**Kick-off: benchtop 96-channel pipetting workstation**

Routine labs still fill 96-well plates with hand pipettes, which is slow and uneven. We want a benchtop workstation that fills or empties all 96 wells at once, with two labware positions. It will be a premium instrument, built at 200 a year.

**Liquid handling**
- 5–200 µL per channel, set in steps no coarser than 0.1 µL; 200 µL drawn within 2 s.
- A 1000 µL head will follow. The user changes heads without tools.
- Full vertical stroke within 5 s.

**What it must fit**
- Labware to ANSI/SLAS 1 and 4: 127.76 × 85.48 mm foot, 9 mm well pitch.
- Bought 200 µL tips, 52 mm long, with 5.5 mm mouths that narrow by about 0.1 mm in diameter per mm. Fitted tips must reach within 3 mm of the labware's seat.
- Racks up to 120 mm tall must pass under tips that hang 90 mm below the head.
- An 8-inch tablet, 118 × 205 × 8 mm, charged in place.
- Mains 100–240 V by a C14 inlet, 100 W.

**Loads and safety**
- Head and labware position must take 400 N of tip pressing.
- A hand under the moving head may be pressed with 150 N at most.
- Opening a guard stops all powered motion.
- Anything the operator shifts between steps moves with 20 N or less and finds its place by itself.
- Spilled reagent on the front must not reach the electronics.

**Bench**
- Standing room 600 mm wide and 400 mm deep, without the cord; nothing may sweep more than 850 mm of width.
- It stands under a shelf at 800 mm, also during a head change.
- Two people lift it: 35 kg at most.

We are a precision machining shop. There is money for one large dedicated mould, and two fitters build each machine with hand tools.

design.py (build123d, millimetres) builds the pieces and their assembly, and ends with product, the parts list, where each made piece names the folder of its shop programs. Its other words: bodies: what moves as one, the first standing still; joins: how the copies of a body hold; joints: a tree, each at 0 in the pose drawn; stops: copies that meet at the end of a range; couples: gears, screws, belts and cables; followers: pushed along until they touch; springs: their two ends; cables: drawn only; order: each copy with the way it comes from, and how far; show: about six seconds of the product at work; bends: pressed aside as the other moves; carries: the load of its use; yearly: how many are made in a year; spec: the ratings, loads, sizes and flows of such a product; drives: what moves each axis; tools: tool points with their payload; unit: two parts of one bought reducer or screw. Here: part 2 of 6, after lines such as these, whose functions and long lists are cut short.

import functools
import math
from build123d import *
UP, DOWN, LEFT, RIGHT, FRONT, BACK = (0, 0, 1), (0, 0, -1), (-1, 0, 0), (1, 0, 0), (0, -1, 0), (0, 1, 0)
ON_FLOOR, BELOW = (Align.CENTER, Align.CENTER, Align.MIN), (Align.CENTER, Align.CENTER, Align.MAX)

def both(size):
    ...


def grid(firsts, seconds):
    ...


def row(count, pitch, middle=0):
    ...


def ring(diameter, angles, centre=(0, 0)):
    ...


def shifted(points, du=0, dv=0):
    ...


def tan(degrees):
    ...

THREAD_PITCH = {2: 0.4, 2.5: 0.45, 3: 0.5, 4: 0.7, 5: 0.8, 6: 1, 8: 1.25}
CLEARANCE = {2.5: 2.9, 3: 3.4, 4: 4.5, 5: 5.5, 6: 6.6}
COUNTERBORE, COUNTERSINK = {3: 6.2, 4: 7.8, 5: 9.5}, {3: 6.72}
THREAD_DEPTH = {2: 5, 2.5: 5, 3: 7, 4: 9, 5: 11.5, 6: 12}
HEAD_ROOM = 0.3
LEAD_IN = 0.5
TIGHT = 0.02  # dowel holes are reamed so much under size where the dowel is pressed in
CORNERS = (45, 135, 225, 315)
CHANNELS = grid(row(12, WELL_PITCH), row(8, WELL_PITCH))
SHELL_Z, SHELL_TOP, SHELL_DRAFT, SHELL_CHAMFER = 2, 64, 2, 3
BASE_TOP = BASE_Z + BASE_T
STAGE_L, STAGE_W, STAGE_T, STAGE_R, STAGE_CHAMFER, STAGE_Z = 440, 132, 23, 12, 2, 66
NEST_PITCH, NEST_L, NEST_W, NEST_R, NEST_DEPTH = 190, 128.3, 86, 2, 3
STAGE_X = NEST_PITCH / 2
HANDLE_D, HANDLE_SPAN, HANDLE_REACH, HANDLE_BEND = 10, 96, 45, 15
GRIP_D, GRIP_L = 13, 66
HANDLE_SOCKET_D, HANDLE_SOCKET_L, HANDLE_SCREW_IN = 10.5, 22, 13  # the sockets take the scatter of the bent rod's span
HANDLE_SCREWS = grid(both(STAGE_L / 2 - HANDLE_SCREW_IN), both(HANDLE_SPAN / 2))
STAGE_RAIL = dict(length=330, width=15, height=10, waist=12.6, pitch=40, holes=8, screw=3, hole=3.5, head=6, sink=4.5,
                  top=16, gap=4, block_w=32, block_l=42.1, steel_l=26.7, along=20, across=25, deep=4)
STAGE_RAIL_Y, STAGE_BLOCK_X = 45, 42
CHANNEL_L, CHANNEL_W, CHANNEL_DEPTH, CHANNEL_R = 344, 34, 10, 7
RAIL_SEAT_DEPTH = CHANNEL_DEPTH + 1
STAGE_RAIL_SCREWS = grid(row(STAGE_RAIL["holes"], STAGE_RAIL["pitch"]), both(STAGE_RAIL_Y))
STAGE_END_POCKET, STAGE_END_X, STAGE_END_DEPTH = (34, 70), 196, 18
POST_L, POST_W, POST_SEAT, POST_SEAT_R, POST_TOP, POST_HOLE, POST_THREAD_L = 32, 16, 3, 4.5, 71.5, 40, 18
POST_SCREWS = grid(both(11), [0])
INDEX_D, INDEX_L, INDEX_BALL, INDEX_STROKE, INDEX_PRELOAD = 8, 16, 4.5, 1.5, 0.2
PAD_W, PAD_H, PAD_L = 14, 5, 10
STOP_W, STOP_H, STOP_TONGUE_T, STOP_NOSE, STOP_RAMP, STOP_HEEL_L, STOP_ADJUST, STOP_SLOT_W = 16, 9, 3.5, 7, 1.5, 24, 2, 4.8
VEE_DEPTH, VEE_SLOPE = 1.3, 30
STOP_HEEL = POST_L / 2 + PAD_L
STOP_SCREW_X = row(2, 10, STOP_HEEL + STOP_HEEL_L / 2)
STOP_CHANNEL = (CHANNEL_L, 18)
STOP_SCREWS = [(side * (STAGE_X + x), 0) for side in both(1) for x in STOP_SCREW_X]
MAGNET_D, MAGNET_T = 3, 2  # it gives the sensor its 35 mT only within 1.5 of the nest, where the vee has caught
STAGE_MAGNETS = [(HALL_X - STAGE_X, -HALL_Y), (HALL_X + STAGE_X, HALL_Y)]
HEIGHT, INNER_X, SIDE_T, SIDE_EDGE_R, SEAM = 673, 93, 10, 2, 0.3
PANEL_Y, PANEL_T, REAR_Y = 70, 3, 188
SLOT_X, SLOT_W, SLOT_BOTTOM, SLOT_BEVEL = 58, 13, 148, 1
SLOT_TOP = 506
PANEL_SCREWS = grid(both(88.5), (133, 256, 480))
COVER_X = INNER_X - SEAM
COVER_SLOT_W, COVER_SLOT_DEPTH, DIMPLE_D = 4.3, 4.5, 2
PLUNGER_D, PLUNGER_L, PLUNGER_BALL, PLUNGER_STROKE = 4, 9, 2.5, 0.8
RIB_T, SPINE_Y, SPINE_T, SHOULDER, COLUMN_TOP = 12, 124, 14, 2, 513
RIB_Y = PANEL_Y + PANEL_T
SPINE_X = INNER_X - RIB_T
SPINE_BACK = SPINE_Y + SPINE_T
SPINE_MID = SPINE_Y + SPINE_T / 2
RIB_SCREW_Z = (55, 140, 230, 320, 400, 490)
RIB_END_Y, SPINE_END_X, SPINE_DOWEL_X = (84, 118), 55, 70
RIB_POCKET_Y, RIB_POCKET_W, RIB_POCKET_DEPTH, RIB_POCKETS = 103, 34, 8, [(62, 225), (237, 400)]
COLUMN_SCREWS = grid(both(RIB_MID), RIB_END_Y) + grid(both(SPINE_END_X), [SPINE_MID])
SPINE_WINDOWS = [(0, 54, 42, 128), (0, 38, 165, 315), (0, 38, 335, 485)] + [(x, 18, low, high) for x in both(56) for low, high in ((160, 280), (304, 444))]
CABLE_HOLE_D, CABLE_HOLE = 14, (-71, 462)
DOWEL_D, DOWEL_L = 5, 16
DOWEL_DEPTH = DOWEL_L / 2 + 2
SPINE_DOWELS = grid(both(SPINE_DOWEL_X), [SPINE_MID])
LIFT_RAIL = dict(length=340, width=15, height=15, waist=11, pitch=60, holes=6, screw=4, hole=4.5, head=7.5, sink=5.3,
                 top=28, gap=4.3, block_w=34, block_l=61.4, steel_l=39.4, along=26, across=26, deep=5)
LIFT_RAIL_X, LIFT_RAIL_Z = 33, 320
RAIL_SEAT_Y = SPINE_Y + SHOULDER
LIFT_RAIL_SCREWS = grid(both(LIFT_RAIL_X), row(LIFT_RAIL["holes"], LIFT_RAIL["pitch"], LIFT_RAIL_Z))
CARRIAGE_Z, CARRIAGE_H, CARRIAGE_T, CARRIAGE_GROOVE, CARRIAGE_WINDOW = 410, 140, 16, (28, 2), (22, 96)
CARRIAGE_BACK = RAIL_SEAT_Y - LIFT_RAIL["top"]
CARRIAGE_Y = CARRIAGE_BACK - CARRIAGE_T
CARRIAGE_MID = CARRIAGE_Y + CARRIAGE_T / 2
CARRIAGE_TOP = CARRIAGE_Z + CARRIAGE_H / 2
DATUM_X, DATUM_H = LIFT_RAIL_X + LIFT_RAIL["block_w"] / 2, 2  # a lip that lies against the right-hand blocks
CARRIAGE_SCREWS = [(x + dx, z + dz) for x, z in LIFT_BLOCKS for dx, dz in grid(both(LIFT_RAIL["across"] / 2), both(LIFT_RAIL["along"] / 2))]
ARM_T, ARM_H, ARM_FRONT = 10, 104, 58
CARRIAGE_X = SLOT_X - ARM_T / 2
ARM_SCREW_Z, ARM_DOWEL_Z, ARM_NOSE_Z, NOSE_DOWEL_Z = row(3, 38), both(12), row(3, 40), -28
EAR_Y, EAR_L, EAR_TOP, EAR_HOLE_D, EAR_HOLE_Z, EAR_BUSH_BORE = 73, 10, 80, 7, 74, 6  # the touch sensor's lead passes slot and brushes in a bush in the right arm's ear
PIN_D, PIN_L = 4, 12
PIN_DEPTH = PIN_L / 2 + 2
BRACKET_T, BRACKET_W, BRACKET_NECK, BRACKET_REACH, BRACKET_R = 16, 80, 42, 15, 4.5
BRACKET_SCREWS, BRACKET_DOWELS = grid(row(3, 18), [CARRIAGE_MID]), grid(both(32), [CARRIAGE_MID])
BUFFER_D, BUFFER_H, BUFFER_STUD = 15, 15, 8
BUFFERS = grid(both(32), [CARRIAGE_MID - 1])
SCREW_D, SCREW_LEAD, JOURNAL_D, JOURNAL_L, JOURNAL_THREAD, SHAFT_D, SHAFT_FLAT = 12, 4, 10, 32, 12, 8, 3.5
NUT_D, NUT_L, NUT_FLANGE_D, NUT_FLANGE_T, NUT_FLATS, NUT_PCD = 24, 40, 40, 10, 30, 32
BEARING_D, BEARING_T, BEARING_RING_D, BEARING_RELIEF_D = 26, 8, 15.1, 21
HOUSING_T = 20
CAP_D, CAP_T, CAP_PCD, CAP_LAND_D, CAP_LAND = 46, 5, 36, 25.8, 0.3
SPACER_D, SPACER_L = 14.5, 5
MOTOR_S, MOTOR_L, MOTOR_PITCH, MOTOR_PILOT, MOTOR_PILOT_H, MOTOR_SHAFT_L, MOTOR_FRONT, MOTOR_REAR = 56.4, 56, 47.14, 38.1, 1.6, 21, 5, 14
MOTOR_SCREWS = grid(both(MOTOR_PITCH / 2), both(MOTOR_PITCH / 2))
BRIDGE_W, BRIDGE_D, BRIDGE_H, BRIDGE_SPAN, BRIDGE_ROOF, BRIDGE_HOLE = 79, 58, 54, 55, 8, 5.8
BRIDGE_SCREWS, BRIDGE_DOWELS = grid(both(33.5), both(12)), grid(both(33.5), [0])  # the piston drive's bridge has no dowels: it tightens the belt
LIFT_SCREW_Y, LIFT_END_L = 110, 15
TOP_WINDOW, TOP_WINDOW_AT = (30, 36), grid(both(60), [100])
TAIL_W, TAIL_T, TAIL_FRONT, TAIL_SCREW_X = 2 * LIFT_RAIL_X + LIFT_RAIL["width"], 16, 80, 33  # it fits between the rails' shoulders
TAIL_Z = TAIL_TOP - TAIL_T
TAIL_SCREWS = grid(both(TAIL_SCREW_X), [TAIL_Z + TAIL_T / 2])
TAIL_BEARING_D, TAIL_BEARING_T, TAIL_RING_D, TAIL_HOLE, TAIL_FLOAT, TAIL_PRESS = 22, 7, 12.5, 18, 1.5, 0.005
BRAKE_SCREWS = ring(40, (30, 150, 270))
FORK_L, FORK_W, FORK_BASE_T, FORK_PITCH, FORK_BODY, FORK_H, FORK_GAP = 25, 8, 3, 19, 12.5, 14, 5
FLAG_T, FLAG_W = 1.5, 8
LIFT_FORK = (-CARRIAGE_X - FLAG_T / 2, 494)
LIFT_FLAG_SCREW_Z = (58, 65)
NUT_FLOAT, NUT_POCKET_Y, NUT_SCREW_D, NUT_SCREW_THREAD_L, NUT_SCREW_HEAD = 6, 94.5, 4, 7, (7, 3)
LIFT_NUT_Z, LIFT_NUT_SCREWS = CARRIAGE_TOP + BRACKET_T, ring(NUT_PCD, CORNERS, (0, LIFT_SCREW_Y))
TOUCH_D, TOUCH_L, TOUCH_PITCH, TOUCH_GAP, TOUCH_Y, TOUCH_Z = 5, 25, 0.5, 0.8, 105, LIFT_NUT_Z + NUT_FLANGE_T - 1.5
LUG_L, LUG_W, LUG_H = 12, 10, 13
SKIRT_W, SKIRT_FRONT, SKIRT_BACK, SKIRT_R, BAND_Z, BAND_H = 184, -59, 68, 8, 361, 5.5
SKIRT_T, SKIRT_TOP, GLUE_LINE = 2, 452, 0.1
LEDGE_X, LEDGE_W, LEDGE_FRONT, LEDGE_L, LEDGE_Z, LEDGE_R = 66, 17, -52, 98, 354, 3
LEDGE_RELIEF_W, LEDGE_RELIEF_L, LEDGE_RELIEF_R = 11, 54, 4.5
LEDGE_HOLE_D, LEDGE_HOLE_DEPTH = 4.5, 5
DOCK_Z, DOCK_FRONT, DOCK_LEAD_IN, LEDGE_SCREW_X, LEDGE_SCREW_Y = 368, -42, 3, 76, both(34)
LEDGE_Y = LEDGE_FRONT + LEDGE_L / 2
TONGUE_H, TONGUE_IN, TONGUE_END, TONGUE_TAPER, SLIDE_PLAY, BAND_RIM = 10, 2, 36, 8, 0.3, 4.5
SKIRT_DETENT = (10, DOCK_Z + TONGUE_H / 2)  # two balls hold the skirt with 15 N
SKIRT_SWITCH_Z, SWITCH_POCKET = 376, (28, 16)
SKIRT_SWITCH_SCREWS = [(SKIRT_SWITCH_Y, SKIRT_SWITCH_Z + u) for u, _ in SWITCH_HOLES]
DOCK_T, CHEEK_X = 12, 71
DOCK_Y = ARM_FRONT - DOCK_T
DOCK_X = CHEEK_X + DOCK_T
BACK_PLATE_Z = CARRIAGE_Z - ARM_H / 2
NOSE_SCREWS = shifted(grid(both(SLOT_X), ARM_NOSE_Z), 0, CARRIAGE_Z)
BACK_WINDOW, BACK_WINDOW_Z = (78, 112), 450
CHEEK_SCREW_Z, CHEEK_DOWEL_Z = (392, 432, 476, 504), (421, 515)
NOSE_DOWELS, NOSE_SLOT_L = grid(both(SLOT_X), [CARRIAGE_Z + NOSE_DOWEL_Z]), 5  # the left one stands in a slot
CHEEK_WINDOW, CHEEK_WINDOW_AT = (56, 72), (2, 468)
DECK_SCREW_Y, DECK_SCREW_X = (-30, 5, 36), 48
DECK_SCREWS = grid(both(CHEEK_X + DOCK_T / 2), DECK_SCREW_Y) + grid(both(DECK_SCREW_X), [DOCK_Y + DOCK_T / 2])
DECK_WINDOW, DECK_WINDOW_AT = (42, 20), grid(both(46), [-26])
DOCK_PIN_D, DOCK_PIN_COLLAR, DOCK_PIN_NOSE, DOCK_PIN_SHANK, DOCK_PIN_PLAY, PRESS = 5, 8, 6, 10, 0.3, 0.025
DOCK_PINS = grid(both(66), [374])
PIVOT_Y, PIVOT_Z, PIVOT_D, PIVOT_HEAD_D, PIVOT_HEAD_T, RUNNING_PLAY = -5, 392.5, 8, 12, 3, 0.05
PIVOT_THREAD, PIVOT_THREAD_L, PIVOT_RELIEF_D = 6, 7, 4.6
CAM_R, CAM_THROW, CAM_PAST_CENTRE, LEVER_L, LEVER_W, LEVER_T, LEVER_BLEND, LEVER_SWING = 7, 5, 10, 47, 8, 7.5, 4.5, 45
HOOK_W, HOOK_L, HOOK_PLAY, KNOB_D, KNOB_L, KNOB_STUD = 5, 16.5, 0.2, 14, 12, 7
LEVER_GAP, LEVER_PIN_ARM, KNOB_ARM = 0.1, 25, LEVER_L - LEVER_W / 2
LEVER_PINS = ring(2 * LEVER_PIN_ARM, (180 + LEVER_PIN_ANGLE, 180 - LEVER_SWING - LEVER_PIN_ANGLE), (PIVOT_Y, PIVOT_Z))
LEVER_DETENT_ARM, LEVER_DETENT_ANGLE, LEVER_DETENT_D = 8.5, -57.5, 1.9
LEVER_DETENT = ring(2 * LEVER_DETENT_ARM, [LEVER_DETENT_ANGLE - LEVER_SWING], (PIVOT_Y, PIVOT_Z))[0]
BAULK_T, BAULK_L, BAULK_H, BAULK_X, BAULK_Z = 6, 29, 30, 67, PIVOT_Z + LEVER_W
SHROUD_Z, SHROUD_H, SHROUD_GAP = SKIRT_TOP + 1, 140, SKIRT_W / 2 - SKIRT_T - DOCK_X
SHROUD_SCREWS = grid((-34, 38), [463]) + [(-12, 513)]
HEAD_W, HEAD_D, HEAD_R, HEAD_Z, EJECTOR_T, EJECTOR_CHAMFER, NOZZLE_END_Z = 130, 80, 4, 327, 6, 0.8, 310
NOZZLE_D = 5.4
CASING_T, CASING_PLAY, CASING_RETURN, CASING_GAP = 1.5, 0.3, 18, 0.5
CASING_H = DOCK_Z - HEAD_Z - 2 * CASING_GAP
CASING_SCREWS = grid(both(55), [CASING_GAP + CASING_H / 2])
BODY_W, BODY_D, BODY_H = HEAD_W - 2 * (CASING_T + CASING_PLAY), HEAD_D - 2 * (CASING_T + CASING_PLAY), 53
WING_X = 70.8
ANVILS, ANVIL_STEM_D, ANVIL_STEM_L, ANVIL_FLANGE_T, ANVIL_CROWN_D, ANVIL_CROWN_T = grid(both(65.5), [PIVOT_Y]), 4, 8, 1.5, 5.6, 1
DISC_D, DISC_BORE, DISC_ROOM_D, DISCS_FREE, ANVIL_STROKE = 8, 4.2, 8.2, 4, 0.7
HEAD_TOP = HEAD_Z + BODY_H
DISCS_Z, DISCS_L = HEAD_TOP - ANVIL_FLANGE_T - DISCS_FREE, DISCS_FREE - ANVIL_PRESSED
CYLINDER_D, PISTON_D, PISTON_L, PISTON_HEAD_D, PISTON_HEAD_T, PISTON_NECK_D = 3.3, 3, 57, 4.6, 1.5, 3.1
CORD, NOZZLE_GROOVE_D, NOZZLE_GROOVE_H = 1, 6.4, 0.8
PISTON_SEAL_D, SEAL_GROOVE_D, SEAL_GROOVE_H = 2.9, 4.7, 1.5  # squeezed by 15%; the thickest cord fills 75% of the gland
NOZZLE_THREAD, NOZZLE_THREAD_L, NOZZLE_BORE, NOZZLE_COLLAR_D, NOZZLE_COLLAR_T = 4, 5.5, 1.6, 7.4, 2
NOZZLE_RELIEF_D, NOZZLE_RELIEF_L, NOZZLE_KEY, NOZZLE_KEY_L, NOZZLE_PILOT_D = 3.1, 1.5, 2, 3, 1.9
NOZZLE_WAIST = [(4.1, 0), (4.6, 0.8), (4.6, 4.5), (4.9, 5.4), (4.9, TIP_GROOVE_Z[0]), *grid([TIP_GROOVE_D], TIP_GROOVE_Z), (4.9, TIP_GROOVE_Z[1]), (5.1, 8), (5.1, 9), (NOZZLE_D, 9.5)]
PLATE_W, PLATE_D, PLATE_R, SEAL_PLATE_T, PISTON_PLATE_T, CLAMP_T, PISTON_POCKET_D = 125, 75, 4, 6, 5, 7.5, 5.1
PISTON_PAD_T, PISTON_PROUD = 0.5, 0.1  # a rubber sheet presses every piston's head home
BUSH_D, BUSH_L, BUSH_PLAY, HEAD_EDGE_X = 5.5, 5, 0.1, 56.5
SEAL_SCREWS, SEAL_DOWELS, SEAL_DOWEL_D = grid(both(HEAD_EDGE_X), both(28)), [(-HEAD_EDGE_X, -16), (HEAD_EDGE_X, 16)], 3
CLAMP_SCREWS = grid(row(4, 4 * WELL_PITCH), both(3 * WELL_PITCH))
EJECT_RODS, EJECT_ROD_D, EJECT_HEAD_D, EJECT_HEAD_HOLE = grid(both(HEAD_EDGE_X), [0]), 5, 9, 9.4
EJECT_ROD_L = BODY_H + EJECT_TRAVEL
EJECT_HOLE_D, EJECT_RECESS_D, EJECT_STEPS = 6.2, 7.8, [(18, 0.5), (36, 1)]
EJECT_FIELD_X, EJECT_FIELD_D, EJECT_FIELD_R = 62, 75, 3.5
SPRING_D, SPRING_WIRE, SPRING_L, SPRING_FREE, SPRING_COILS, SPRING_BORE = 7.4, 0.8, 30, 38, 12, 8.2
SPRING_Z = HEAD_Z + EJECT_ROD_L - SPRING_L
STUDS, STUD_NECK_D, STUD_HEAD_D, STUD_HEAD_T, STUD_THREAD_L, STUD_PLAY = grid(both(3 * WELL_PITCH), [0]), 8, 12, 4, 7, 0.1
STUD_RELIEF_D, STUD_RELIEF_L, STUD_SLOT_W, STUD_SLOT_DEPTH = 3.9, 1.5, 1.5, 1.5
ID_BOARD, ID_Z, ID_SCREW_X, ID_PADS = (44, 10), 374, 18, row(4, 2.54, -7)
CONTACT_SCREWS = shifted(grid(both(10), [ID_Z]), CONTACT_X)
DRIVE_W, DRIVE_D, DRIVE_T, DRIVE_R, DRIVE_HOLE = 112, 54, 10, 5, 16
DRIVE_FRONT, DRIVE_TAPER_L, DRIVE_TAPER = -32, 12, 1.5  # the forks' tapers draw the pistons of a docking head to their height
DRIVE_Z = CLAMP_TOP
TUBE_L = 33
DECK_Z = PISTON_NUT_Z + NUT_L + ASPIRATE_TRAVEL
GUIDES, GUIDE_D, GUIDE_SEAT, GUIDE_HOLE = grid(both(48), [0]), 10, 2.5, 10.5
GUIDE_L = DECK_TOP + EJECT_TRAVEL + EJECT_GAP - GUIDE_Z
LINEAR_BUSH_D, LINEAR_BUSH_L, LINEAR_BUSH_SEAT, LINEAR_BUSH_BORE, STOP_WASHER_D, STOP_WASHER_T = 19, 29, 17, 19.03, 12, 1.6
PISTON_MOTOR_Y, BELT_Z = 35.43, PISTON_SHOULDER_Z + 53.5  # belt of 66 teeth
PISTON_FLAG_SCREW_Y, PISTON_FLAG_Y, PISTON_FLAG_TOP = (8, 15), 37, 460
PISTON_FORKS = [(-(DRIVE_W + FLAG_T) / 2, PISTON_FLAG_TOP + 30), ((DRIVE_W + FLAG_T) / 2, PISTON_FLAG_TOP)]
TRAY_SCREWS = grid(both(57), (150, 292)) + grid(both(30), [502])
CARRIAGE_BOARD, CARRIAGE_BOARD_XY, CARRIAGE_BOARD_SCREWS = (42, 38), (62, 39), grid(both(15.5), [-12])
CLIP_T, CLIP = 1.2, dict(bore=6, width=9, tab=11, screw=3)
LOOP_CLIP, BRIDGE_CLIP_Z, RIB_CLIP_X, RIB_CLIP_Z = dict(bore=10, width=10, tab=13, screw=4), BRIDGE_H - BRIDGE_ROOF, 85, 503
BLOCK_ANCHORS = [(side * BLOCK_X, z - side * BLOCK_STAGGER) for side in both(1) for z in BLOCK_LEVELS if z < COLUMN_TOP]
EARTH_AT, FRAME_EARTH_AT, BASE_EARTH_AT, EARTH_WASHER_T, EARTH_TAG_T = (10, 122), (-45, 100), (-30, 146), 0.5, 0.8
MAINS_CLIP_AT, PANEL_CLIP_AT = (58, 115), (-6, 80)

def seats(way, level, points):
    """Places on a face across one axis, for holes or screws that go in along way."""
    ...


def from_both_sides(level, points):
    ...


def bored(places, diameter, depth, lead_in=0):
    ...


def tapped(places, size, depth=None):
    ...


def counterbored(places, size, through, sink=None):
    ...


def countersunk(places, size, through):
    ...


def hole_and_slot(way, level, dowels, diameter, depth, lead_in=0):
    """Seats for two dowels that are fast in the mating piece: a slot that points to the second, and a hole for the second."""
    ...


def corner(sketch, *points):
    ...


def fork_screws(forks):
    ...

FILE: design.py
def make_stage():
    with BuildPart() as stage:
        with BuildSketch():
            RectangleRounded(STAGE_L, STAGE_W, STAGE_R)
        extrude(amount=STAGE_T)
        chamfer(stage.edges().group_by(Axis.Z)[0] + stage.edges().group_by(Axis.Z)[-1], STAGE_CHAMFER)
        with BuildSketch(Plane.XY.offset(STAGE_T)):
            with Locations(*grid(both(STAGE_X), [0])):
                RectangleRounded(NEST_L, NEST_W, NEST_R)
        extrude(amount=-NEST_DEPTH, mode=Mode.SUBTRACT)
        chamfer([edge for wire in stage.faces().sort_by(Axis.Z)[-1].inner_wires() for edge in wire.edges()], LEAD_IN)
        with BuildSketch():
            with Locations(*grid([0], both(STAGE_RAIL_Y))):
                RectangleRounded(CHANNEL_L, CHANNEL_W, CHANNEL_R)
            RectangleRounded(*STOP_CHANNEL, CHANNEL_R)
        extrude(amount=CHANNEL_DEPTH, mode=Mode.SUBTRACT)
        with BuildSketch():  # seats that set the rails parallel
            with Locations(*grid([0], both(STAGE_RAIL_Y))):
                RectangleRounded(CHANNEL_L, STAGE_RAIL["width"] + RUNNING_PLAY, CHANNEL_R)
        extrude(amount=RAIL_SEAT_DEPTH, mode=Mode.SUBTRACT)
        with BuildSketch():
            with Locations(*grid(both(STAGE_END_X), [0])):
                RectangleRounded(*STAGE_END_POCKET, CHANNEL_R)
        extrude(amount=STAGE_END_DEPTH, mode=Mode.SUBTRACT)
        tapped(seats(UP, RAIL_SEAT_DEPTH, STAGE_RAIL_SCREWS), 3, 6)
        tapped(seats(UP, CHANNEL_DEPTH, STOP_SCREWS), 4, 6.5)
        bored(seats(UP, 0, STAGE_MAGNETS), MAGNET_D + GLUE_LINE, MAGNET_T)
        for way in (LEFT, RIGHT):
            bored(seats(way, -way[0] * STAGE_L / 2, grid(both(HANDLE_SPAN / 2), [STAGE_T / 2])), HANDLE_SOCKET_D, HANDLE_SOCKET_L)
        bored(seats(UP, 0, HANDLE_SCREWS), 5, STAGE_T / 2)
    return stage.part


def make_handle():
    seated = HANDLE_SOCKET_L - 1
    with BuildPart() as handle:
        with BuildLine():
            FilletPolyline((-seated, -HANDLE_SPAN / 2), (HANDLE_REACH, -HANDLE_SPAN / 2), (HANDLE_REACH, HANDLE_SPAN / 2),
                           (-seated, HANDLE_SPAN / 2), radius=HANDLE_BEND)
        with BuildSketch(Plane.YZ.offset(-seated)):
            with Locations((-HANDLE_SPAN / 2, 0)):
                Circle(HANDLE_D / 2)
        sweep()
        chamfer(handle.edges().filter_by(GeomType.CIRCLE).group_by(Axis.X)[0], LEAD_IN)
    return handle.part


def make_grip():
    with BuildPart() as grip:
        Cylinder(GRIP_D / 2, GRIP_L)
        Hole(HANDLE_D / 2)
    return grip.part


def make_stop_post():
    length = POST_TOP - BASE_TOP + POST_SEAT
    with BuildPart() as post:
        Box(POST_L, POST_W, length, align=ON_FLOOR)
        tapped(seats(UP, 0, POST_SCREWS), 5)
        bored(seats(DOWN, length, [(0, 0)]), INDEX_D, POST_THREAD_L)
        Hole((INDEX_D - THREAD_PITCH[INDEX_D]) / 2)  # the plunger is set from below
    return post.part


def make_stage_stop():
    """The vee in its tongue is at x = 0."""
    under, end, vee = STOP_H - STOP_TONGUE_T, STOP_HEEL + STOP_HEEL_L, VEE_DEPTH / tan(VEE_SLOPE)
    with BuildPart() as stop:
        with BuildSketch(Plane.XZ):
            Polygon((-STOP_NOSE, under + STOP_RAMP), (STOP_RAMP / tan(VEE_SLOPE) - STOP_NOSE, under), (-vee, under), (0, under + VEE_DEPTH), (vee, under),
                    (STOP_HEEL, under), (STOP_HEEL, 0), (end, 0), (end, STOP_H), (-STOP_NOSE, STOP_H), align=None)
        extrude(amount=STOP_W / 2, both=True)
        with BuildSketch():
            with Locations(*grid(STOP_SCREW_X, [0])):
                SlotCenterToCenter(STOP_ADJUST, STOP_SLOT_W)
        extrude(amount=STOP_H, mode=Mode.SUBTRACT)
        with BuildSketch():
            with Locations((sum(STOP_SCREW_X) / 2, 0)):
                SlotCenterToCenter(STOP_SCREW_X[1] - STOP_SCREW_X[0] + STOP_ADJUST, COUNTERBORE[4])
        extrude(amount=4 + HEAD_ROOM, mode=Mode.SUBTRACT)
    return stop.part


def make_stop_pad():
    with BuildPart() as pad:
        Box(PAD_W, PAD_H, PAD_L, align=ON_FLOOR)
    return pad.part


# Column

def make_spine():
    height = COLUMN_TOP - BASE_TOP
    with BuildPart() as spine:
        with Locations((0, SPINE_T / 2, BASE_TOP)):
            Box(2 * SPINE_X, SPINE_T, height, align=ON_FLOOR)
        with Locations((0, SHOULDER / 2, BASE_TOP)):
            Box(2 * LIFT_RAIL_X + LIFT_RAIL["width"] + GLUE_LINE, SHOULDER, height, align=ON_FLOOR, mode=Mode.SUBTRACT)
        with BuildSketch(Plane.XZ):
            for x, width, low, high in SPINE_WINDOWS:
                with Locations((x, (low + high) / 2)):
                    RectangleRounded(width, high - low, CHANNEL_R)
        extrude(amount=-SPINE_T, mode=Mode.SUBTRACT)
        bored(seats(BACK, 0, LIFT_RAIL_SCREWS + TRAY_SCREWS + [FRAME_EARTH_AT]), 4, SPINE_T)
        bored(seats(BACK, 0, fork_screws([LIFT_FORK]) + shifted([MAINS_CLIP_AT], CLIP["tab"])), 3, SPINE_T)
        bored(seats(BACK, 0, TAIL_SCREWS), CLEARANCE[5], SPINE_T)
        bored(seats(BACK, 0, [CABLE_HOLE]), CABLE_HOLE_D, SPINE_T)
        for way in (LEFT, RIGHT):
            tapped(seats(way, -way[0] * SPINE_X, grid([SPINE_T / 2], RIB_SCREW_Z)), 5)
        for way, level in ((UP, BASE_TOP), (DOWN, COLUMN_TOP)):
            tapped(seats(way, level, grid(both(SPINE_END_X), [SPINE_T / 2])), 6)
            bored(seats(way, level, shifted(SPINE_DOWELS, 0, -SPINE_Y)), DOWEL_D - TIGHT, DOWEL_DEPTH, LEAD_IN)
    return spine.part


def rib(side):
    """The rib on that side; its inner face is at x = 0."""
    inward, outside = (-side, 0, 0), side * RIB_T
    with BuildPart() as part:
        with Locations((outside / 2, (RIB_Y + SPINE_BACK) / 2, BASE_TOP)):
            Box(RIB_T, SPINE_BACK - RIB_Y, COLUMN_TOP - BASE_TOP, align=ON_FLOOR)
        with BuildSketch(Plane.YZ.offset(outside)):
            for low, high in RIB_POCKETS:
                with Locations((RIB_POCKET_Y, (low + high) / 2)):
                    RectangleRounded(RIB_POCKET_W, high - low, CHANNEL_R)
        extrude(amount=-side * RIB_POCKET_DEPTH, mode=Mode.SUBTRACT)
        counterbored(seats(inward, outside, grid([SPINE_MID], RIB_SCREW_Z)), 5, RIB_T)
        tapped(seats(BACK, RIB_Y, [(x - side * SPINE_X, z) for x, z in PANEL_SCREWS if x * side > 0]), 3)
        tapped(seats(FRONT, SPINE_BACK, [(x - side * SPINE_X, z) for x, z in BLOCK_ANCHORS + grid(both(RIB_CLIP_X), [RIB_CLIP_Z]) if x * side > 0]), 4)
        for way, level in ((UP, BASE_TOP), (DOWN, COLUMN_TOP)):
            tapped(seats(way, level, grid([outside / 2], RIB_END_Y)), 6)
    return part.part


def make_right_rib():
    return rib(1)


def make_left_rib():
    return rib(-1)


def bearing_housing(centre):
    """Seat for a pair of 7000 bearings, with the tapped holes of its cap."""
    bored(seats(DOWN, HOUSING_T, [centre]), BEARING_RELIEF_D, HOUSING_T)
    bored(seats(DOWN, HOUSING_T, [centre]), BEARING_D, 2 * BEARING_T, LEAD_IN)
    tapped(seats(DOWN, HOUSING_T, ring(CAP_PCD, CORNERS, centre)), 4)


def make_top_plate():
    with BuildPart() as plate:
        with BuildSketch():
            with Locations((0, (RIB_Y + SPINE_BACK - SEAM) / 2)):
                RectangleRounded(2 * (INNER_X - SEAM), SPINE_BACK - SEAM - RIB_Y, SIDE_EDGE_R)
            with Locations(*TOP_WINDOW_AT):
                RectangleRounded(*TOP_WINDOW, CHANNEL_R, mode=Mode.SUBTRACT)
        extrude(amount=HOUSING_T)
        bearing_housing((0, LIFT_SCREW_Y))
        tapped(seats(DOWN, HOUSING_T, shifted(BRIDGE_SCREWS, 0, LIFT_SCREW_Y)), 5, 13)
        bored(seats(DOWN, HOUSING_T, COLUMN_SCREWS), CLEARANCE[6], HOUSING_T)
        tapped(seats(UP, 0, BUFFERS), 4, BUFFER_STUD + 1.5)
        hole_and_slot(UP, 0, SPINE_DOWELS, DOWEL_D, DOWEL_DEPTH, LEAD_IN)
        bored(seats(DOWN, HOUSING_T, shifted(BRIDGE_DOWELS, 0, LIFT_SCREW_Y)), PIN_D - TIGHT, PIN_DEPTH)
    return plate.part


def make_tail_block():
    with BuildPart() as block:
        with BuildSketch() as plan:
            with Locations((0, (TAIL_FRONT + RAIL_SEAT_Y) / 2)):
                Rectangle(TAIL_W, RAIL_SEAT_Y - TAIL_FRONT)
            fillet(plan.vertices().group_by(Axis.Y)[0], SIDE_EDGE_R)
        extrude(amount=TAIL_T)
        bored(seats(DOWN, TAIL_T, [(0, LIFT_SCREW_Y)]), TAIL_HOLE, TAIL_T)
        bored(seats(DOWN, TAIL_T, [(0, LIFT_SCREW_Y)]), TAIL_BEARING_D, TAIL_BEARING_T + TAIL_FLOAT, LEAD_IN)  # the bearing floats
        bored(seats(DOWN, TAIL_T, BUFFERS), 4, TAIL_T)
        tapped(seats(UP, 0, shifted(BRAKE_SCREWS, 0, LIFT_SCREW_Y)), 3)
        tapped(seats(FRONT, RAIL_SEAT_Y, shifted(TAIL_SCREWS, 0, -TAIL_Z)), 5)
    return block.part


def make_motor_bridge():
    with BuildPart() as bridge:
        with BuildSketch():
            RectangleRounded(BRIDGE_W, BRIDGE_D, SIDE_EDGE_R)
        extrude(amount=BRIDGE_H)
        Box(BRIDGE_SPAN, BRIDGE_D, BRIDGE_H - BRIDGE_ROOF, align=ON_FLOOR, mode=Mode.SUBTRACT)
        bored(seats(DOWN, BRIDGE_H, [(0, 0)]), MOTOR_PILOT + GLUE_LINE, BRIDGE_ROOF, LEAD_IN)  # NEMA 23 pilot
        bored(seats(DOWN, BRIDGE_H, MOTOR_SCREWS), 5, BRIDGE_ROOF)
        bored(seats(DOWN, BRIDGE_H, BRIDGE_SCREWS), BRIDGE_HOLE, BRIDGE_H)
        hole_and_slot(UP, 0, BRIDGE_DOWELS, PIN_D, PIN_DEPTH)
        tapped(from_both_sides(BRIDGE_W / 2, [(0, BRIDGE_CLIP_Z)]), 4, 7)
    return bridge.part


def make_bearing_cap():
    with BuildPart() as cap:
        Cylinder(CAP_LAND_D / 2, CAP_LAND, align=ON_FLOOR)  # only this land bears, on the outer ring
        with Locations((0, 0, CAP_LAND)):
            Cylinder(CAP_D / 2, CAP_T - CAP_LAND, align=ON_FLOOR)
        chamfer(cap.edges().sort_by(Axis.Z)[-1], LEAD_IN)
        Hole(BEARING_RELIEF_D / 2)
        bored(seats(DOWN, CAP_T, ring(CAP_PCD, CORNERS)), CLEARANCE[4], CAP_T)
    return cap.part


def make_bearing_spacer():
    with BuildPart() as spacer:
        Cylinder(SPACER_D / 2, SPACER_L, align=ON_FLOOR)
        Hole((JOURNAL_D + GLUE_LINE) / 2)
    return spacer.part


def make_column_panel():
    with BuildPart() as panel:
        with BuildSketch(Plane.XZ):
            with Locations((0, SHELL_TOP + SEAM)):
                Rectangle(2 * COVER_X, COLUMN_TOP - SHELL_TOP - 2 * SEAM, align=(Align.CENTER, Align.MIN))
            with Locations(*grid(both(SLOT_X), [(SLOT_BOTTOM + SLOT_TOP) / 2])):
                SlotOverall(SLOT_TOP - SLOT_BOTTOM, SLOT_W, rotation=90, mode=Mode.SUBTRACT)
        extrude(amount=-PANEL_T)
        chamfer([edge for wire in panel.faces().sort_by(Axis.Y)[0].inner_wires() for edge in wire.edges()], SLOT_BEVEL)
        countersunk(seats(BACK, 0, PANEL_SCREWS), 3, PANEL_T)
    return panel.part


# Carriage and dock

def make_carriage_plate():
    with BuildPart() as plate:
        Box(2 * CARRIAGE_X, CARRIAGE_T, CARRIAGE_H, align=(Align.CENTER, Align.MIN, Align.CENTER))
        with Locations((0, CARRIAGE_T, 0)):
            Box(*CARRIAGE_GROOVE, CARRIAGE_H, align=(Align.CENTER, Align.MAX, Align.CENTER), mode=Mode.SUBTRACT)
        with Locations((DATUM_X, CARRIAGE_T, 0)):
            Box(CARRIAGE_X - DATUM_X, DATUM_H, CARRIAGE_H, align=(Align.MIN, Align.MIN, Align.CENTER))
        with BuildSketch(Plane.XZ):
            RectangleRounded(*CARRIAGE_WINDOW, CHANNEL_R)
        extrude(amount=-CARRIAGE_T, mode=Mode.SUBTRACT)
        bored(seats(BACK, 0, CARRIAGE_SCREWS), CLEARANCE[4], CARRIAGE_T)
        for way in (LEFT, RIGHT):
            tapped(seats(way, -way[0] * CARRIAGE_X, grid([CARRIAGE_T / 2], ARM_SCREW_Z)), 5)
            bored(seats(way, -way[0] * CARRIAGE_X, grid([CARRIAGE_T / 2], ARM_DOWEL_Z)), PIN_D - TIGHT, PIN_DEPTH)
        tapped(seats(RIGHT, -CARRIAGE_X, grid([CARRIAGE_T / 2], LIFT_FLAG_SCREW_Z)), 3, 6)
        tapped(seats(DOWN, CARRIAGE_H / 2, shifted(BRACKET_SCREWS, 0, -CARRIAGE_Y)), 5)
        bored(seats(DOWN, CARRIAGE_H / 2, shifted(BRACKET_DOWELS, 0, -CARRIAGE_Y)), DOWEL_D - TIGHT, DOWEL_DEPTH)
    return plate.part


def arm(side):
    """The arm on that side; its inner face is at x = 0."""
    inward, outside = (-side, 0, 0), side * ARM_T
    with BuildPart() as part:
        with BuildSketch(Plane.YZ) as outline:
            with Locations((ARM_FRONT, 0)):
                Rectangle(CARRIAGE_BACK - ARM_FRONT, ARM_H, align=(Align.MIN, Align.CENTER))
            if side > 0:
                with Locations((EAR_Y, 0)):
                    Rectangle(EAR_L, EAR_TOP, align=(Align.CENTER, Align.MIN))
                fillet(corner(outline, *grid(row(2, EAR_L, EAR_Y), [ARM_H / 2])), CHANNEL_R)
        extrude(amount=outside)
        counterbored(seats(inward, outside, grid([CARRIAGE_MID], ARM_SCREW_Z)), 5, ARM_T)
        hole_and_slot(inward, outside, grid([CARRIAGE_MID], ARM_DOWEL_Z), PIN_D, ARM_T)
        tapped(seats(BACK, ARM_FRONT, grid([outside / 2], ARM_NOSE_Z)), 5)
        bored(seats(BACK, ARM_FRONT, [(outside / 2, NOSE_DOWEL_Z)]), PIN_D - TIGHT, PIN_DEPTH)
        if side > 0:
            bored(seats(BACK, EAR_Y - EAR_L / 2, [(outside / 2, EAR_HOLE_Z)]), EAR_HOLE_D, EAR_L)
    return part.part


def make_right_arm():
    return arm(1)


def make_left_arm():
    return arm(-1)


def make_nut_bracket():
    back, wide, neck = LIFT_SCREW_Y + BRACKET_REACH, BRACKET_W / 2, BRACKET_NECK / 2
    half = [(wide, CARRIAGE_Y), (wide, LIFT_SCREW_Y), (neck, LIFT_SCREW_Y), (neck, back)]
    with BuildPart() as bracket:
        with BuildSketch() as plan:
            Polygon(*half, *[(-x, y) for x, y in reversed(half)], align=None)
            fillet(corner(plan, *grid(both(neck), [LIFT_SCREW_Y])), BRACKET_R)
        extrude(amount=BRACKET_T)
        with BuildSketch(Plane.XY.offset(BRACKET_T)):  # room for the flange to sink
            with Locations((0, NUT_POCKET_Y)):
                RectangleRounded(BRACKET_NECK, NUT_FLATS, BRACKET_R, align=(Align.CENTER, Align.MIN))
            with Locations((0, LIFT_SCREW_Y)):
                Rectangle(BRACKET_W, BRACKET_REACH, align=(Align.CENTER, Align.MIN))
        extrude(amount=-NUT_FLOAT, mode=Mode.SUBTRACT)
        with Locations((neck, TOUCH_Y, BRACKET_T)):  # lug of the touch sensor
            Box(LUG_L, LUG_W, LUG_H, align=(Align.MIN, Align.CENTER, Align.MIN))
        bored(seats(RIGHT, neck, [(TOUCH_Y, TOUCH_Z - CARRIAGE_TOP)]), TOUCH_D, LUG_L)
        bored(seats(UP, 0, [(0, LIFT_SCREW_Y)]), NUT_D + 2 * SLIDE_PLAY, BRACKET_T)
        bored(seats(UP, 0, LIFT_NUT_SCREWS), 3, BRACKET_T)
        bored(seats(DOWN, BRACKET_T, BRACKET_SCREWS), CLEARANCE[5], BRACKET_T)
        hole_and_slot(UP, 0, BRACKET_DOWELS, DOWEL_D, DOWEL_DEPTH)
    return bracket.part


def make_lift_flag():
    """A stem up from its screws, and a blade at its top that passes through the fork."""
    root, top = LIFT_FLAG_SCREW_Z[0] - FLAG_W / 2, LIFT_FORK[1] - CARRIAGE_Z
    front, back = CARRIAGE_MID - FLAG_W / 2, SPINE_Y - FORK_BASE_T - 2
    with BuildPart() as flag:
        with BuildSketch(Plane.YZ):
            with Locations((front, top)):
                Rectangle(FLAG_W, top - root, align=(Align.MIN, Align.MAX))
                Rectangle(back - front, FLAG_W, align=(Align.MIN, Align.MAX))
        extrude(amount=FLAG_T)
        bored(seats(RIGHT, 0, grid([CARRIAGE_MID], LIFT_FLAG_SCREW_Z)), CLEARANCE[3], FLAG_T)
    return flag.part

def make_back_plate():
    with BuildPart() as plate:
        with Locations((0, DOCK_T / 2, BACK_PLATE_Z)):
            Box(2 * CHEEK_X, DOCK_T, DECK_Z - BACK_PLATE_Z, align=ON_FLOOR)
        with BuildSketch(Plane.XZ):
            with Locations((0, BACK_WINDOW_Z)):
                RectangleRounded(*BACK_WINDOW, CHANNEL_R)
            with Locations(NOSE_DOWELS[0]):
                SlotOverall(NOSE_SLOT_L, PIN_D + TIGHT)
        extrude(amount=-DOCK_T, mode=Mode.SUBTRACT)
        counterbored(seats(BACK, 0, NOSE_SCREWS), 5, DOCK_T)
        bored(seats(BACK, 0, NOSE_DOWELS[1:]), PIN_D, DOCK_T)
        bored(seats(BACK, 0, DOCK_PINS), DOCK_PIN_D, DOCK_T)
        bored(seats(BACK, 0, fork_screws(PISTON_FORKS)), 3, DOCK_T)
        bored(seats(BACK, 0, CONTACT_SCREWS), 2.5, DOCK_T)
        for way in (LEFT, RIGHT):
            tapped(seats(way, -way[0] * CHEEK_X, grid([DOCK_T / 2], CHEEK_SCREW_Z)), 5)
            bored(seats(way, -way[0] * CHEEK_X, grid([DOCK_T / 2], CHEEK_DOWEL_Z)), DOWEL_D - TIGHT, DOWEL_DEPTH)
        tapped(seats(DOWN, DECK_Z, grid(both(DECK_SCREW_X), [DOCK_T / 2])), 5)
    return plate.part


def cheek(side):
    """The dock's side wall on that side; its inner face is at x = 0."""
    inward, outside, groove_top = (-side, 0, 0), side * DOCK_T, DOCK_Z + TONGUE_H + SLIDE_PLAY
    with BuildPart() as part:
        with Locations((outside / 2, (DOCK_FRONT + ARM_FRONT) / 2, DOCK_Z)):
            Box(DOCK_T, ARM_FRONT - DOCK_FRONT, DECK_Z - DOCK_Z, align=ON_FLOOR)
        chamfer(part.edges().filter_by(Axis.Z).sort_by_distance((0, DOCK_FRONT, DOCK_Z))[0], DOCK_LEAD_IN)
        with BuildSketch(Plane.YZ.offset(outside)):  # flared groove for the skirt's tongue
            Polygon((DOCK_FRONT, DOCK_Z), (ARM_FRONT, DOCK_Z), (ARM_FRONT, groove_top), (DOCK_FRONT + TONGUE_TAPER, groove_top),
                    (DOCK_FRONT, groove_top + DOCK_LEAD_IN), align=None)
            if side > 0:
                with Locations((ARM_FRONT, DOCK_Z)):
                    RectangleRounded(*[2 * size for size in SWITCH_POCKET], PLATE_R)
        extrude(amount=-side * TONGUE_IN, mode=Mode.SUBTRACT)
        with BuildSketch(Plane.YZ):
            with Locations(CHEEK_WINDOW_AT):
                RectangleRounded(*CHEEK_WINDOW, CHANNEL_R)
        extrude(amount=outside, mode=Mode.SUBTRACT)
        counterbored(seats(inward, outside, grid([DOCK_Y + DOCK_T / 2], CHEEK_SCREW_Z)), 5, DOCK_T)
        hole_and_slot(inward, outside, grid([DOCK_Y + DOCK_T / 2], CHEEK_DOWEL_Z[::-1]), DOWEL_D, DOCK_T)
        bored(seats(inward, outside, [(PIVOT_Y, PIVOT_Z)]), PIVOT_D, DOCK_T)
        bored(seats(inward, outside, LEVER_PINS), PIN_D - TIGHT, DOCK_T)
        bored(seats(inward, outside, SHROUD_SCREWS), 3, DOCK_T)
        bored(seats(inward, outside, [SKIRT_DETENT, LEVER_DETENT]), PLUNGER_D, DOCK_T)
        if side > 0:
            tapped(seats(inward, outside - TONGUE_IN, SKIRT_SWITCH_SCREWS), 2)
        tapped(seats(UP, DOCK_Z, grid([side * (LEDGE_SCREW_X - CHEEK_X)], [LEDGE_Y + y for y in LEDGE_SCREW_Y])), 4, 8)
        tapped(seats(DOWN, DECK_Z, grid([outside / 2], DECK_SCREW_Y)), 5)
    return part.part


def make_right_cheek():
    return cheek(1)


def make_left_cheek():
    return cheek(-1)


def make_ledge():
    height = DOCK_Z - LEDGE_Z
    with BuildPart() as ledge:
        with BuildSketch():
            RectangleRounded(LEDGE_W, LEDGE_L, LEDGE_R)
        extrude(amount=height)
        chamfer(ledge.edges().group_by(Axis.Z)[-1], LEAD_IN)
        with BuildSketch(Plane.YZ):  # ramps for head and skirt
            with Locations(*grid(both(LEDGE_L / 2), [height])):
                RegularPolygon(DOCK_LEAD_IN, 4)
        extrude(amount=LEDGE_W, both=True, mode=Mode.SUBTRACT)
        with BuildSketch():
            with Locations((LEDGE_W / 2, 0)):
                RectangleRounded(2 * LEDGE_RELIEF_W, LEDGE_RELIEF_L, LEDGE_RELIEF_R)
        extrude(amount=BAND_Z - LEDGE_Z, mode=Mode.SUBTRACT)
        counterbored(seats(UP, 0, grid([LEDGE_SCREW_X - LEDGE_X - LEDGE_W / 2], LEDGE_SCREW_Y)), 4, height)
        for way in (FRONT, BACK):
            bored(seats(way, -way[1] * LEDGE_L / 2, [(0, height / 2)]), LEDGE_HOLE_D, LEDGE_HOLE_DEPTH)
    return ledge.part


def make_release_handle():
    """An eccentric about x = y = 0 that rests past dead centre; the lever points to -x, and its hook drops in front of the head's wing."""
    eccentric = ring(2 * CAM_THROW, [CAM_PAST_CENTRE - 90])[0]
    hook, half = -BODY_D / 2 - HOOK_PLAY - PIVOT_Y, LEVER_W / 2
    heel = ring(2 * CAM_R, [CORNERS[2]], eccentric)[0]
    outer, inner = [(-LEVER_L, half), (-LEVER_L, -half), (hook - HOOK_W, -HOOK_L), (hook, -HOOK_L)], [(hook, -half), (sum(heel) + half, -half)]
    with BuildPart() as handle:
        with BuildSketch() as side:
            SlotCenterPoint((eccentric[0] / 2, eccentric[1] / 2), eccentric, 2 * CAM_R)
            Polygon((0, half), *outer, *inner, heel, eccentric, align=None)
            fillet(corner(side, *inner, (-CAM_R, half)), LEVER_BLEND)
            fillet(corner(side, *outer), SIDE_EDGE_R)
        extrude(amount=LEVER_T)
        Hole(PIVOT_THREAD / 2)
        bored(seats(UP, 0, [(-KNOB_ARM, 0)]), 4, LEVER_T)
        bored(seats(UP, 0, ring(2 * LEVER_DETENT_ARM, [LEVER_DETENT_ANGLE])), LEVER_DETENT_D, LEVER_T)
    return handle.part


def threaded_end(size, length, relief):
    """Corners of a thread that ends in a relief under a shoulder at z = 0."""
    return [(size - 2 * LEAD_IN, -length), (size, LEAD_IN - length), (size, -STUD_RELIEF_L), (relief, -STUD_RELIEF_L), (relief, 0)]


def slotted(profile):
    with BuildPart() as stud:
        add(turned(profile))
        with Locations((0, 0, profile[-1][1])):  # screwdriver slot
            Box(2 * profile[-1][0], STUD_SLOT_W, STUD_SLOT_DEPTH, align=BELOW, mode=Mode.SUBTRACT)
    return stud.part


def pivot_profile():
    journal, running = PIVOT_D - RUNNING_PLAY, DOCK_T + 2 * LEVER_GAP
    return threaded_end(PIVOT_THREAD, PIVOT_THREAD_L, PIVOT_RELIEF_D) + [(journal, 0), (journal, running), (PIVOT_HEAD_D, running), (PIVOT_HEAD_D, running + PIVOT_HEAD_T)]


def make_handle_pivot():
    return slotted(pivot_profile())


def make_dock_pin():
    collar = DOCK_Y - BODY_D / 2
    with BuildPart() as pin:
        Cylinder((DOCK_PIN_D + PRESS) / 2, DOCK_PIN_SHANK, align=BELOW)
        Cylinder(DOCK_PIN_COLLAR / 2, collar, align=ON_FLOOR)
        Cylinder((DOCK_PIN_D - DOCK_PIN_PLAY) / 2, collar + DOCK_PIN_NOSE, align=ON_FLOOR)
        chamfer(pin.edges().sort_by(Axis.Z)[-1], 2 * LEAD_IN)
        chamfer(pin.edges().sort_by(Axis.Z)[0], LEAD_IN)
    return pin.part


def wrap(width, depth, radius, thickness, height, opening):
    """Sheet bent round a rounded box that stands on z = 0; opening: the (width, depth) that is left out at its back."""
    with BuildPart() as sheet:
        with BuildSketch():
            RectangleRounded(width, depth, radius)
            RectangleRounded(width - 2 * thickness, depth - 2 * thickness, radius - thickness, mode=Mode.SUBTRACT)
            with Locations((0, depth / 2)):
                Rectangle(*opening, align=(Align.CENTER, Align.MAX), mode=Mode.SUBTRACT)
        extrude(amount=height)
    return sheet.part


def guard(height):
    """The section that skirt and shroud share."""
    depth = SKIRT_BACK - SKIRT_FRONT + SKIRT_R
    with BuildPart() as sheet:
        with Locations((0, SKIRT_FRONT + depth / 2)):
            add(wrap(SKIRT_W, depth, SKIRT_R, SKIRT_T, height, (SKIRT_W, SKIRT_R)))
    return sheet.part


def make_skirt():
    return guard(SKIRT_TOP - BAND_Z - BAND_H)


def make_baulk():
    with BuildPart() as baulk:
        Box(BAULK_T, BAULK_H, BAULK_L, align=ON_FLOOR)
    return baulk.part


def make_shroud():
    with BuildPart() as shroud:
        add(guard(SHROUD_H))
        countersunk(from_both_sides(SKIRT_W / 2, shifted(SHROUD_SCREWS, 0, -SHROUD_Z)), 3, SKIRT_T)
    return shroud.part


def open_back(half_width, front, radius):
    with BuildSketch() as plan:
        with Locations((0, front)):
            Rectangle(2 * half_width, SKIRT_BACK - front, align=(Align.CENTER, Align.MIN))
        fillet(plan.vertices().group_by(Axis.Y)[0], radius)
    return plan.sketch


def make_band():
    inset, floor, tongue_x = SKIRT_T + GLUE_LINE, DOCK_Z - BAND_Z, DOCK_X - TONGUE_IN + SLIDE_PLAY
    with BuildPart() as band:
        extrude(open_back(SKIRT_W / 2, SKIRT_FRONT, SKIRT_R), BAND_H)
        extrude(open_back(SKIRT_W / 2 - inset, SKIRT_FRONT + inset, SKIRT_R - inset), floor + TONGUE_H)
        with BuildSketch():  # room for the head and the ledges
            with Locations((0, DOCK_FRONT)):
                Rectangle(2 * DOCK_X, 2 * LEDGE_L, align=(Align.CENTER, Align.MIN))
            with Locations(*grid(both(LEDGE_X + LEDGE_W / 2), [LEDGE_FRONT])):
                RectangleRounded(LEDGE_W + 2 * SLIDE_PLAY, 2 * LEDGE_L, LEDGE_R + SLIDE_PLAY / 2, align=(Align.CENTER, Align.MIN))
        extrude(amount=floor, mode=Mode.SUBTRACT)
        with BuildSketch(Plane.XY.offset(floor)):  # the tongues end in tapers; the right one presses the skirt's switch
            add(open_back(tongue_x, SKIRT_FRONT + inset + BAND_RIM, CHANNEL_R))
            half = [(tongue_x, TONGUE_END - TONGUE_TAPER), (tongue_x + TONGUE_IN, TONGUE_END), (SKIRT_W / 2, TONGUE_END), (SKIRT_W / 2, SKIRT_BACK)]
            Polygon(*half, *[(-x, y) for x, y in reversed(half)], align=None)
        extrude(amount=TONGUE_H, mode=Mode.SUBTRACT)
        bored(seats(LEFT, SKIRT_W / 2, shifted([SKIRT_DETENT], 0, -BAND_Z)), DIMPLE_D, SKIRT_W)
    return band.part


# Piston drive

def make_drive_deck():
    with BuildPart() as deck:
        with BuildSketch():
            with Locations((0, (DOCK_FRONT + ARM_FRONT) / 2)):
                RectangleRounded(2 * DOCK_X, ARM_FRONT - DOCK_FRONT, SIDE_EDGE_R)
            with Locations(*DECK_WINDOW_AT):
                RectangleRounded(*DECK_WINDOW, CHANNEL_R, mode=Mode.SUBTRACT)
        extrude(amount=HOUSING_T)
        bearing_housing((0, 0))
        tapped(seats(DOWN, HOUSING_T, shifted(BRIDGE_SCREWS, 0, PISTON_MOTOR_Y)), 5, 13)
        bored(seats(DOWN, HOUSING_T, DECK_SCREWS), CLEARANCE[5], HOUSING_T)
        tapped(seats(DOWN, HOUSING_T, shifted(CARRIAGE_BOARD_SCREWS, *CARRIAGE_BOARD_XY)), 3)
        bored(seats(UP, 0, GUIDES), GUIDE_HOLE, HOUSING_T)
        bored(seats(UP, 0, GUIDES), LINEAR_BUSH_BORE, LINEAR_BUSH_SEAT, LEAD_IN)
    return deck.part


def make_drive_plate():
    with BuildPart() as plate:
        with BuildSketch():
            with Locations((0, DRIVE_FRONT + DRIVE_D / 2)):
                RectangleRounded(DRIVE_W, DRIVE_D, DRIVE_R / 2)
            with Locations(*shifted(STUDS, 0, -DRIVE_D / 2)):  # forks for the head's studs
                SlotCenterToCenter(DRIVE_D, STUD_NECK_D + 2 * SLIDE_PLAY, rotation=90, mode=Mode.SUBTRACT)
        extrude(amount=DRIVE_T)
        chamfer(plate.edges().group_by(Axis.Z)[0] + plate.edges().group_by(Axis.Z)[-1], LEAD_IN)
        with BuildSketch(Plane.YZ):
            with Locations(*grid([DRIVE_FRONT], (0, DRIVE_T))):
                Polygon((0, -DRIVE_TAPER), (DRIVE_TAPER_L, 0), (0, DRIVE_TAPER), align=None)
        extrude(amount=DRIVE_W, both=True, mode=Mode.SUBTRACT)
        Hole(DRIVE_HOLE / 2)
        bored(seats(DOWN, DRIVE_T, ring(NUT_PCD, CORNERS)), 4, DRIVE_T)
        bored(seats(DOWN, DRIVE_T, GUIDES), GUIDE_D, GUIDE_SEAT)
        counterbored(seats(UP, 0, GUIDES), 4, DRIVE_T)
        for way in (LEFT, RIGHT):
            tapped(seats(way, -way[0] * DRIVE_W / 2, grid(PISTON_FLAG_SCREW_Y, [DRIVE_T / 2])), 3, 6)
    return plate.part


def make_nut_tube():
    with BuildPart() as tube:
        Cylinder(NUT_FLANGE_D / 2, TUBE_L, align=ON_FLOOR)
        chamfer(tube.edges().sort_by(Axis.Z)[-1], LEAD_IN)
        Hole(DRIVE_HOLE / 2)
        bored(seats(DOWN, TUBE_L, ring(NUT_PCD, CORNERS)), CLEARANCE[4], TUBE_L)
    return tube.part


def make_guide_rod():
    with BuildPart() as rod:
        Cylinder(GUIDE_D / 2, GUIDE_L, align=ON_FLOOR)
        chamfer(rod.edges().filter_by(GeomType.CIRCLE), LEAD_IN)
        tapped(seats(UP, 0, [(0, 0)]) + seats(DOWN, GUIDE_L, [(0, 0)]), 4)
    return rod.part


def make_piston_flag():
    low, top, front = (DRIVE_T - FLAG_W) / 2, PISTON_FLAG_TOP - DRIVE_Z, PISTON_FLAG_SCREW_Y[0] - FLAG_W / 2
    near, back = PISTON_FLAG_Y - FLAG_W / 2, PISTON_FLAG_Y + FLAG_W / 2
    with BuildPart() as flag:
        with BuildSketch(Plane.YZ):
            Polygon((front, low), (back, low), (back, top), (near, top), (near, low + FLAG_W), (front, low + FLAG_W), align=None)
        extrude(amount=FLAG_T)
        bored(seats(RIGHT, 0, grid(PISTON_FLAG_SCREW_Y, [DRIVE_T / 2])), CLEARANCE[3], FLAG_T)
    return flag.part


# Head

def make_cylinder_block():
    wing_z = DOCK_Z - HEAD_Z
    with BuildPart() as block:
        with BuildSketch():
            RectangleRounded(BODY_W, BODY_D, HEAD_R - CASING_T)
        extrude(amount=wing_z)
        with BuildSketch(Plane.XY.offset(wing_z)):
            RectangleRounded(2 * WING_X, BODY_D, SIDE_EDGE_R / 2)
        extrude(amount=BODY_H - wing_z)
        bored(seats(DOWN, BODY_H, ANVILS), DISC_ROOM_D, HEAD_TOP - DISCS_Z)
        bored(seats(DOWN, BODY_H, ANVILS), ANVIL_STEM_D, ANVIL_FLANGE_T + ANVIL_STEM_L + ANVIL_STROKE)
        bored(seats(DOWN, BODY_H, CHANNELS), CYLINDER_D, BODY_H)
        bored(seats(DOWN, BODY_H, CHANNELS), SEAL_GROOVE_D, SEAL_GROOVE_H)
        bored(seats(UP, 0, CHANNELS), NOZZLE_THREAD, THREAD_DEPTH[3])
        bored(seats(UP, 0, CHANNELS), NOZZLE_GROOVE_D, NOZZLE_GROOVE_H)
        bored(seats(UP, 0, EJECT_RODS), EJECT_ROD_D, BODY_H)
        bored(seats(DOWN, BODY_H, EJECT_RODS), SPRING_BORE, HEAD_TOP - SPRING_Z)
        tapped(seats(DOWN, BODY_H, SEAL_SCREWS), 3)
        bored(seats(DOWN, BODY_H, SEAL_DOWELS), SEAL_DOWEL_D - TIGHT, SEAL_PLATE_T + 1)
        tapped(seats(FRONT, BODY_D / 2, CASING_SCREWS), 3, 6)
        tapped(seats(FRONT, BODY_D / 2, grid(both(ID_SCREW_X), [ID_Z - HEAD_Z])), 2.5)
        bored(seats(FRONT, BODY_D / 2, shifted(DOCK_PINS, 0, -HEAD_Z)), DOCK_PIN_D, DOCK_PIN_NOSE + 2)
    return block.part


def make_anvil():
    """Its flange, on z = 0, stands on the disc springs and is kept in by the seal plate's edge."""
    stem, crown = ANVIL_STEM_D - 2 * RUNNING_PLAY, ANVIL_FLANGE_T + ANVIL_CROWN_T
    return turned([(stem - 2 * HEAD_ROOM, -ANVIL_STEM_L), (stem, HEAD_ROOM - ANVIL_STEM_L), (stem, 0), (DISC_D, 0), (DISC_D, ANVIL_FLANGE_T),
                   (ANVIL_CROWN_D, ANVIL_FLANGE_T), (ANVIL_CROWN_D, crown - HEAD_ROOM), (ANVIL_CROWN_D - 2 * HEAD_ROOM, crown)])


def head_plate(thickness):
    with BuildPart() as plate:
        with BuildSketch():
            RectangleRounded(PLATE_W, PLATE_D, PLATE_R)
        extrude(amount=thickness)
    return plate.part


def make_seal_plate():
    with BuildPart() as plate:
        add(head_plate(SEAL_PLATE_T))
        bored(seats(UP, 0, CHANNELS), CYLINDER_D, SEAL_PLATE_T)
        bored(seats(UP, 0, CHANNELS), BUSH_D + BUSH_PLAY, BUSH_L)  # each bush floats between this shoulder and the block
        bored(seats(UP, 0, EJECT_RODS), EJECT_HEAD_HOLE, SEAL_PLATE_T)
        hole_and_slot(UP, 0, SEAL_DOWELS, SEAL_DOWEL_D, SEAL_PLATE_T, LEAD_IN)
        counterbored(seats(DOWN, SEAL_PLATE_T, SEAL_SCREWS), 3, SEAL_PLATE_T)
    return plate.part


def make_piston_plate():
    with BuildPart() as plate:
        add(head_plate(PISTON_PLATE_T))
        bored(seats(UP, 0, CHANNELS), CYLINDER_D, PISTON_PLATE_T)
        bored(seats(DOWN, PISTON_PLATE_T, CHANNELS), PISTON_POCKET_D, PISTON_HEAD_T - PISTON_PROUD)
        bored(seats(UP, 0, CLAMP_SCREWS), 3, PISTON_PLATE_T)
    return plate.part


def make_piston_pad():
    with BuildPart() as pad:
        add(head_plate(PISTON_PAD_T))
        bored(seats(UP, 0, CLAMP_SCREWS), CLEARANCE[3], PISTON_PAD_T)
    return pad.part


def make_clamp_plate():
    with BuildPart() as plate:
        add(head_plate(CLAMP_T))
        chamfer(plate.edges().group_by(Axis.Z)[-1], 2 * LEAD_IN)
        counterbored(seats(DOWN, CLAMP_T, CLAMP_SCREWS), 3, CLAMP_T)
        bored(seats(DOWN, CLAMP_T, STUDS), 5, CLAMP_T)
    return plate.part


def make_ejector_plate():
    with BuildPart() as plate:
        with BuildSketch():
            RectangleRounded(HEAD_W, HEAD_D, HEAD_R)
        extrude(amount=EJECTOR_T)
        chamfer(plate.edges().group_by(Axis.Z)[-1], EJECTOR_CHAMFER)
        for start, depth in EJECT_STEPS:  # steps strip the tips in three groups
            with BuildSketch():
                with Locations(*grid(both((start + EJECT_FIELD_X) / 2), [0])):
                    RectangleRounded(EJECT_FIELD_X - start, EJECT_FIELD_D, EJECT_FIELD_R)
            extrude(amount=depth, mode=Mode.SUBTRACT)
        bored(seats(UP, 0, CHANNELS), EJECT_HOLE_D, EJECTOR_T)
        bored(seats(DOWN, EJECTOR_T, CHANNELS), EJECT_RECESS_D, NOZZLE_COLLAR_T + HEAD_ROOM)
        counterbored(seats(UP, 0, EJECT_RODS), 3, EJECTOR_T)
    return plate.part


def make_head_casing():
    with BuildPart() as casing:
        add(wrap(HEAD_W, HEAD_D, HEAD_R, CASING_T, CASING_H, (HEAD_W - 2 * CASING_RETURN, CASING_T)))
        bored(seats(FRONT, HEAD_D / 2, shifted(CASING_SCREWS, 0, -CASING_GAP)), CLEARANCE[3] + LEAD_IN, CASING_T)
    return casing.part


def nozzle_profile():
    """Diameter and height of each corner, from the end that the tip fits on; z = 0 is the face that seats on the block."""
    end = NOZZLE_END_Z - HEAD_Z
    return [(d, end + z) for d, z in NOZZLE_WAIST] + [
        (NOZZLE_D, -NOZZLE_COLLAR_T), (NOZZLE_COLLAR_D, -NOZZLE_COLLAR_T), (NOZZLE_COLLAR_D, 0), (NOZZLE_RELIEF_D, 0), (NOZZLE_RELIEF_D, NOZZLE_RELIEF_L),
        (NOZZLE_THREAD, NOZZLE_RELIEF_L), (NOZZLE_THREAD, NOZZLE_THREAD_L - LEAD_IN), (NOZZLE_THREAD - 2 * LEAD_IN, NOZZLE_THREAD_L)]


def turned(profile, bore=0):
    """A round piece about z through corners given as (diameter, height)."""
    with BuildPart() as piece:
        with BuildSketch(Plane.XZ):
            Polygon((bore / 2, profile[0][1]), *[(d / 2, z) for d, z in profile], (bore / 2, profile[-1][1]), align=None)
        revolve(axis=Axis.Z)
    return piece.part


def make_nozzle():
    with BuildPart() as nozzle:
        add(turned(nozzle_profile(), NOZZLE_BORE))
        bored(seats(UP, NOZZLE_END_Z - HEAD_Z, [(0, 0)]), NOZZLE_PILOT_D, NOZZLE_KEY_L + LEAD_IN)
        with BuildSketch(Plane.XY.offset(NOZZLE_END_Z - HEAD_Z)):  # socket for the key that screws it in
            RegularPolygon(NOZZLE_KEY / 2, 6, major_radius=False)
        extrude(amount=NOZZLE_KEY_L, mode=Mode.SUBTRACT)
    return nozzle.part


def make_piston():
    neck = PISTON_PLATE_T - PISTON_HEAD_T
    with BuildPart() as piston:
        Cylinder(PISTON_D / 2, PISTON_L - PISTON_HEAD_T, align=BELOW)
        chamfer(piston.edges().sort_by(Axis.Z)[0], LEAD_IN)
        Cylinder(PISTON_NECK_D / 2, neck, align=BELOW)
        Cylinder(PISTON_HEAD_D / 2, PISTON_HEAD_T, align=ON_FLOOR)
    return piston.part


def make_ejector_rod():
    with BuildPart() as rod:
        Cylinder((EJECT_ROD_D - RUNNING_PLAY) / 2, EJECT_ROD_L, align=ON_FLOOR)
        chamfer(rod.edges().sort_by(Axis.Z)[0], HEAD_ROOM)
        with Locations((0, 0, EJECT_ROD_L)):
            Cylinder(EJECT_HEAD_D / 2, SEAL_PLATE_T, align=ON_FLOOR)
        tapped(seats(UP, 0, [(0, 0)]), 3)
    return rod.part
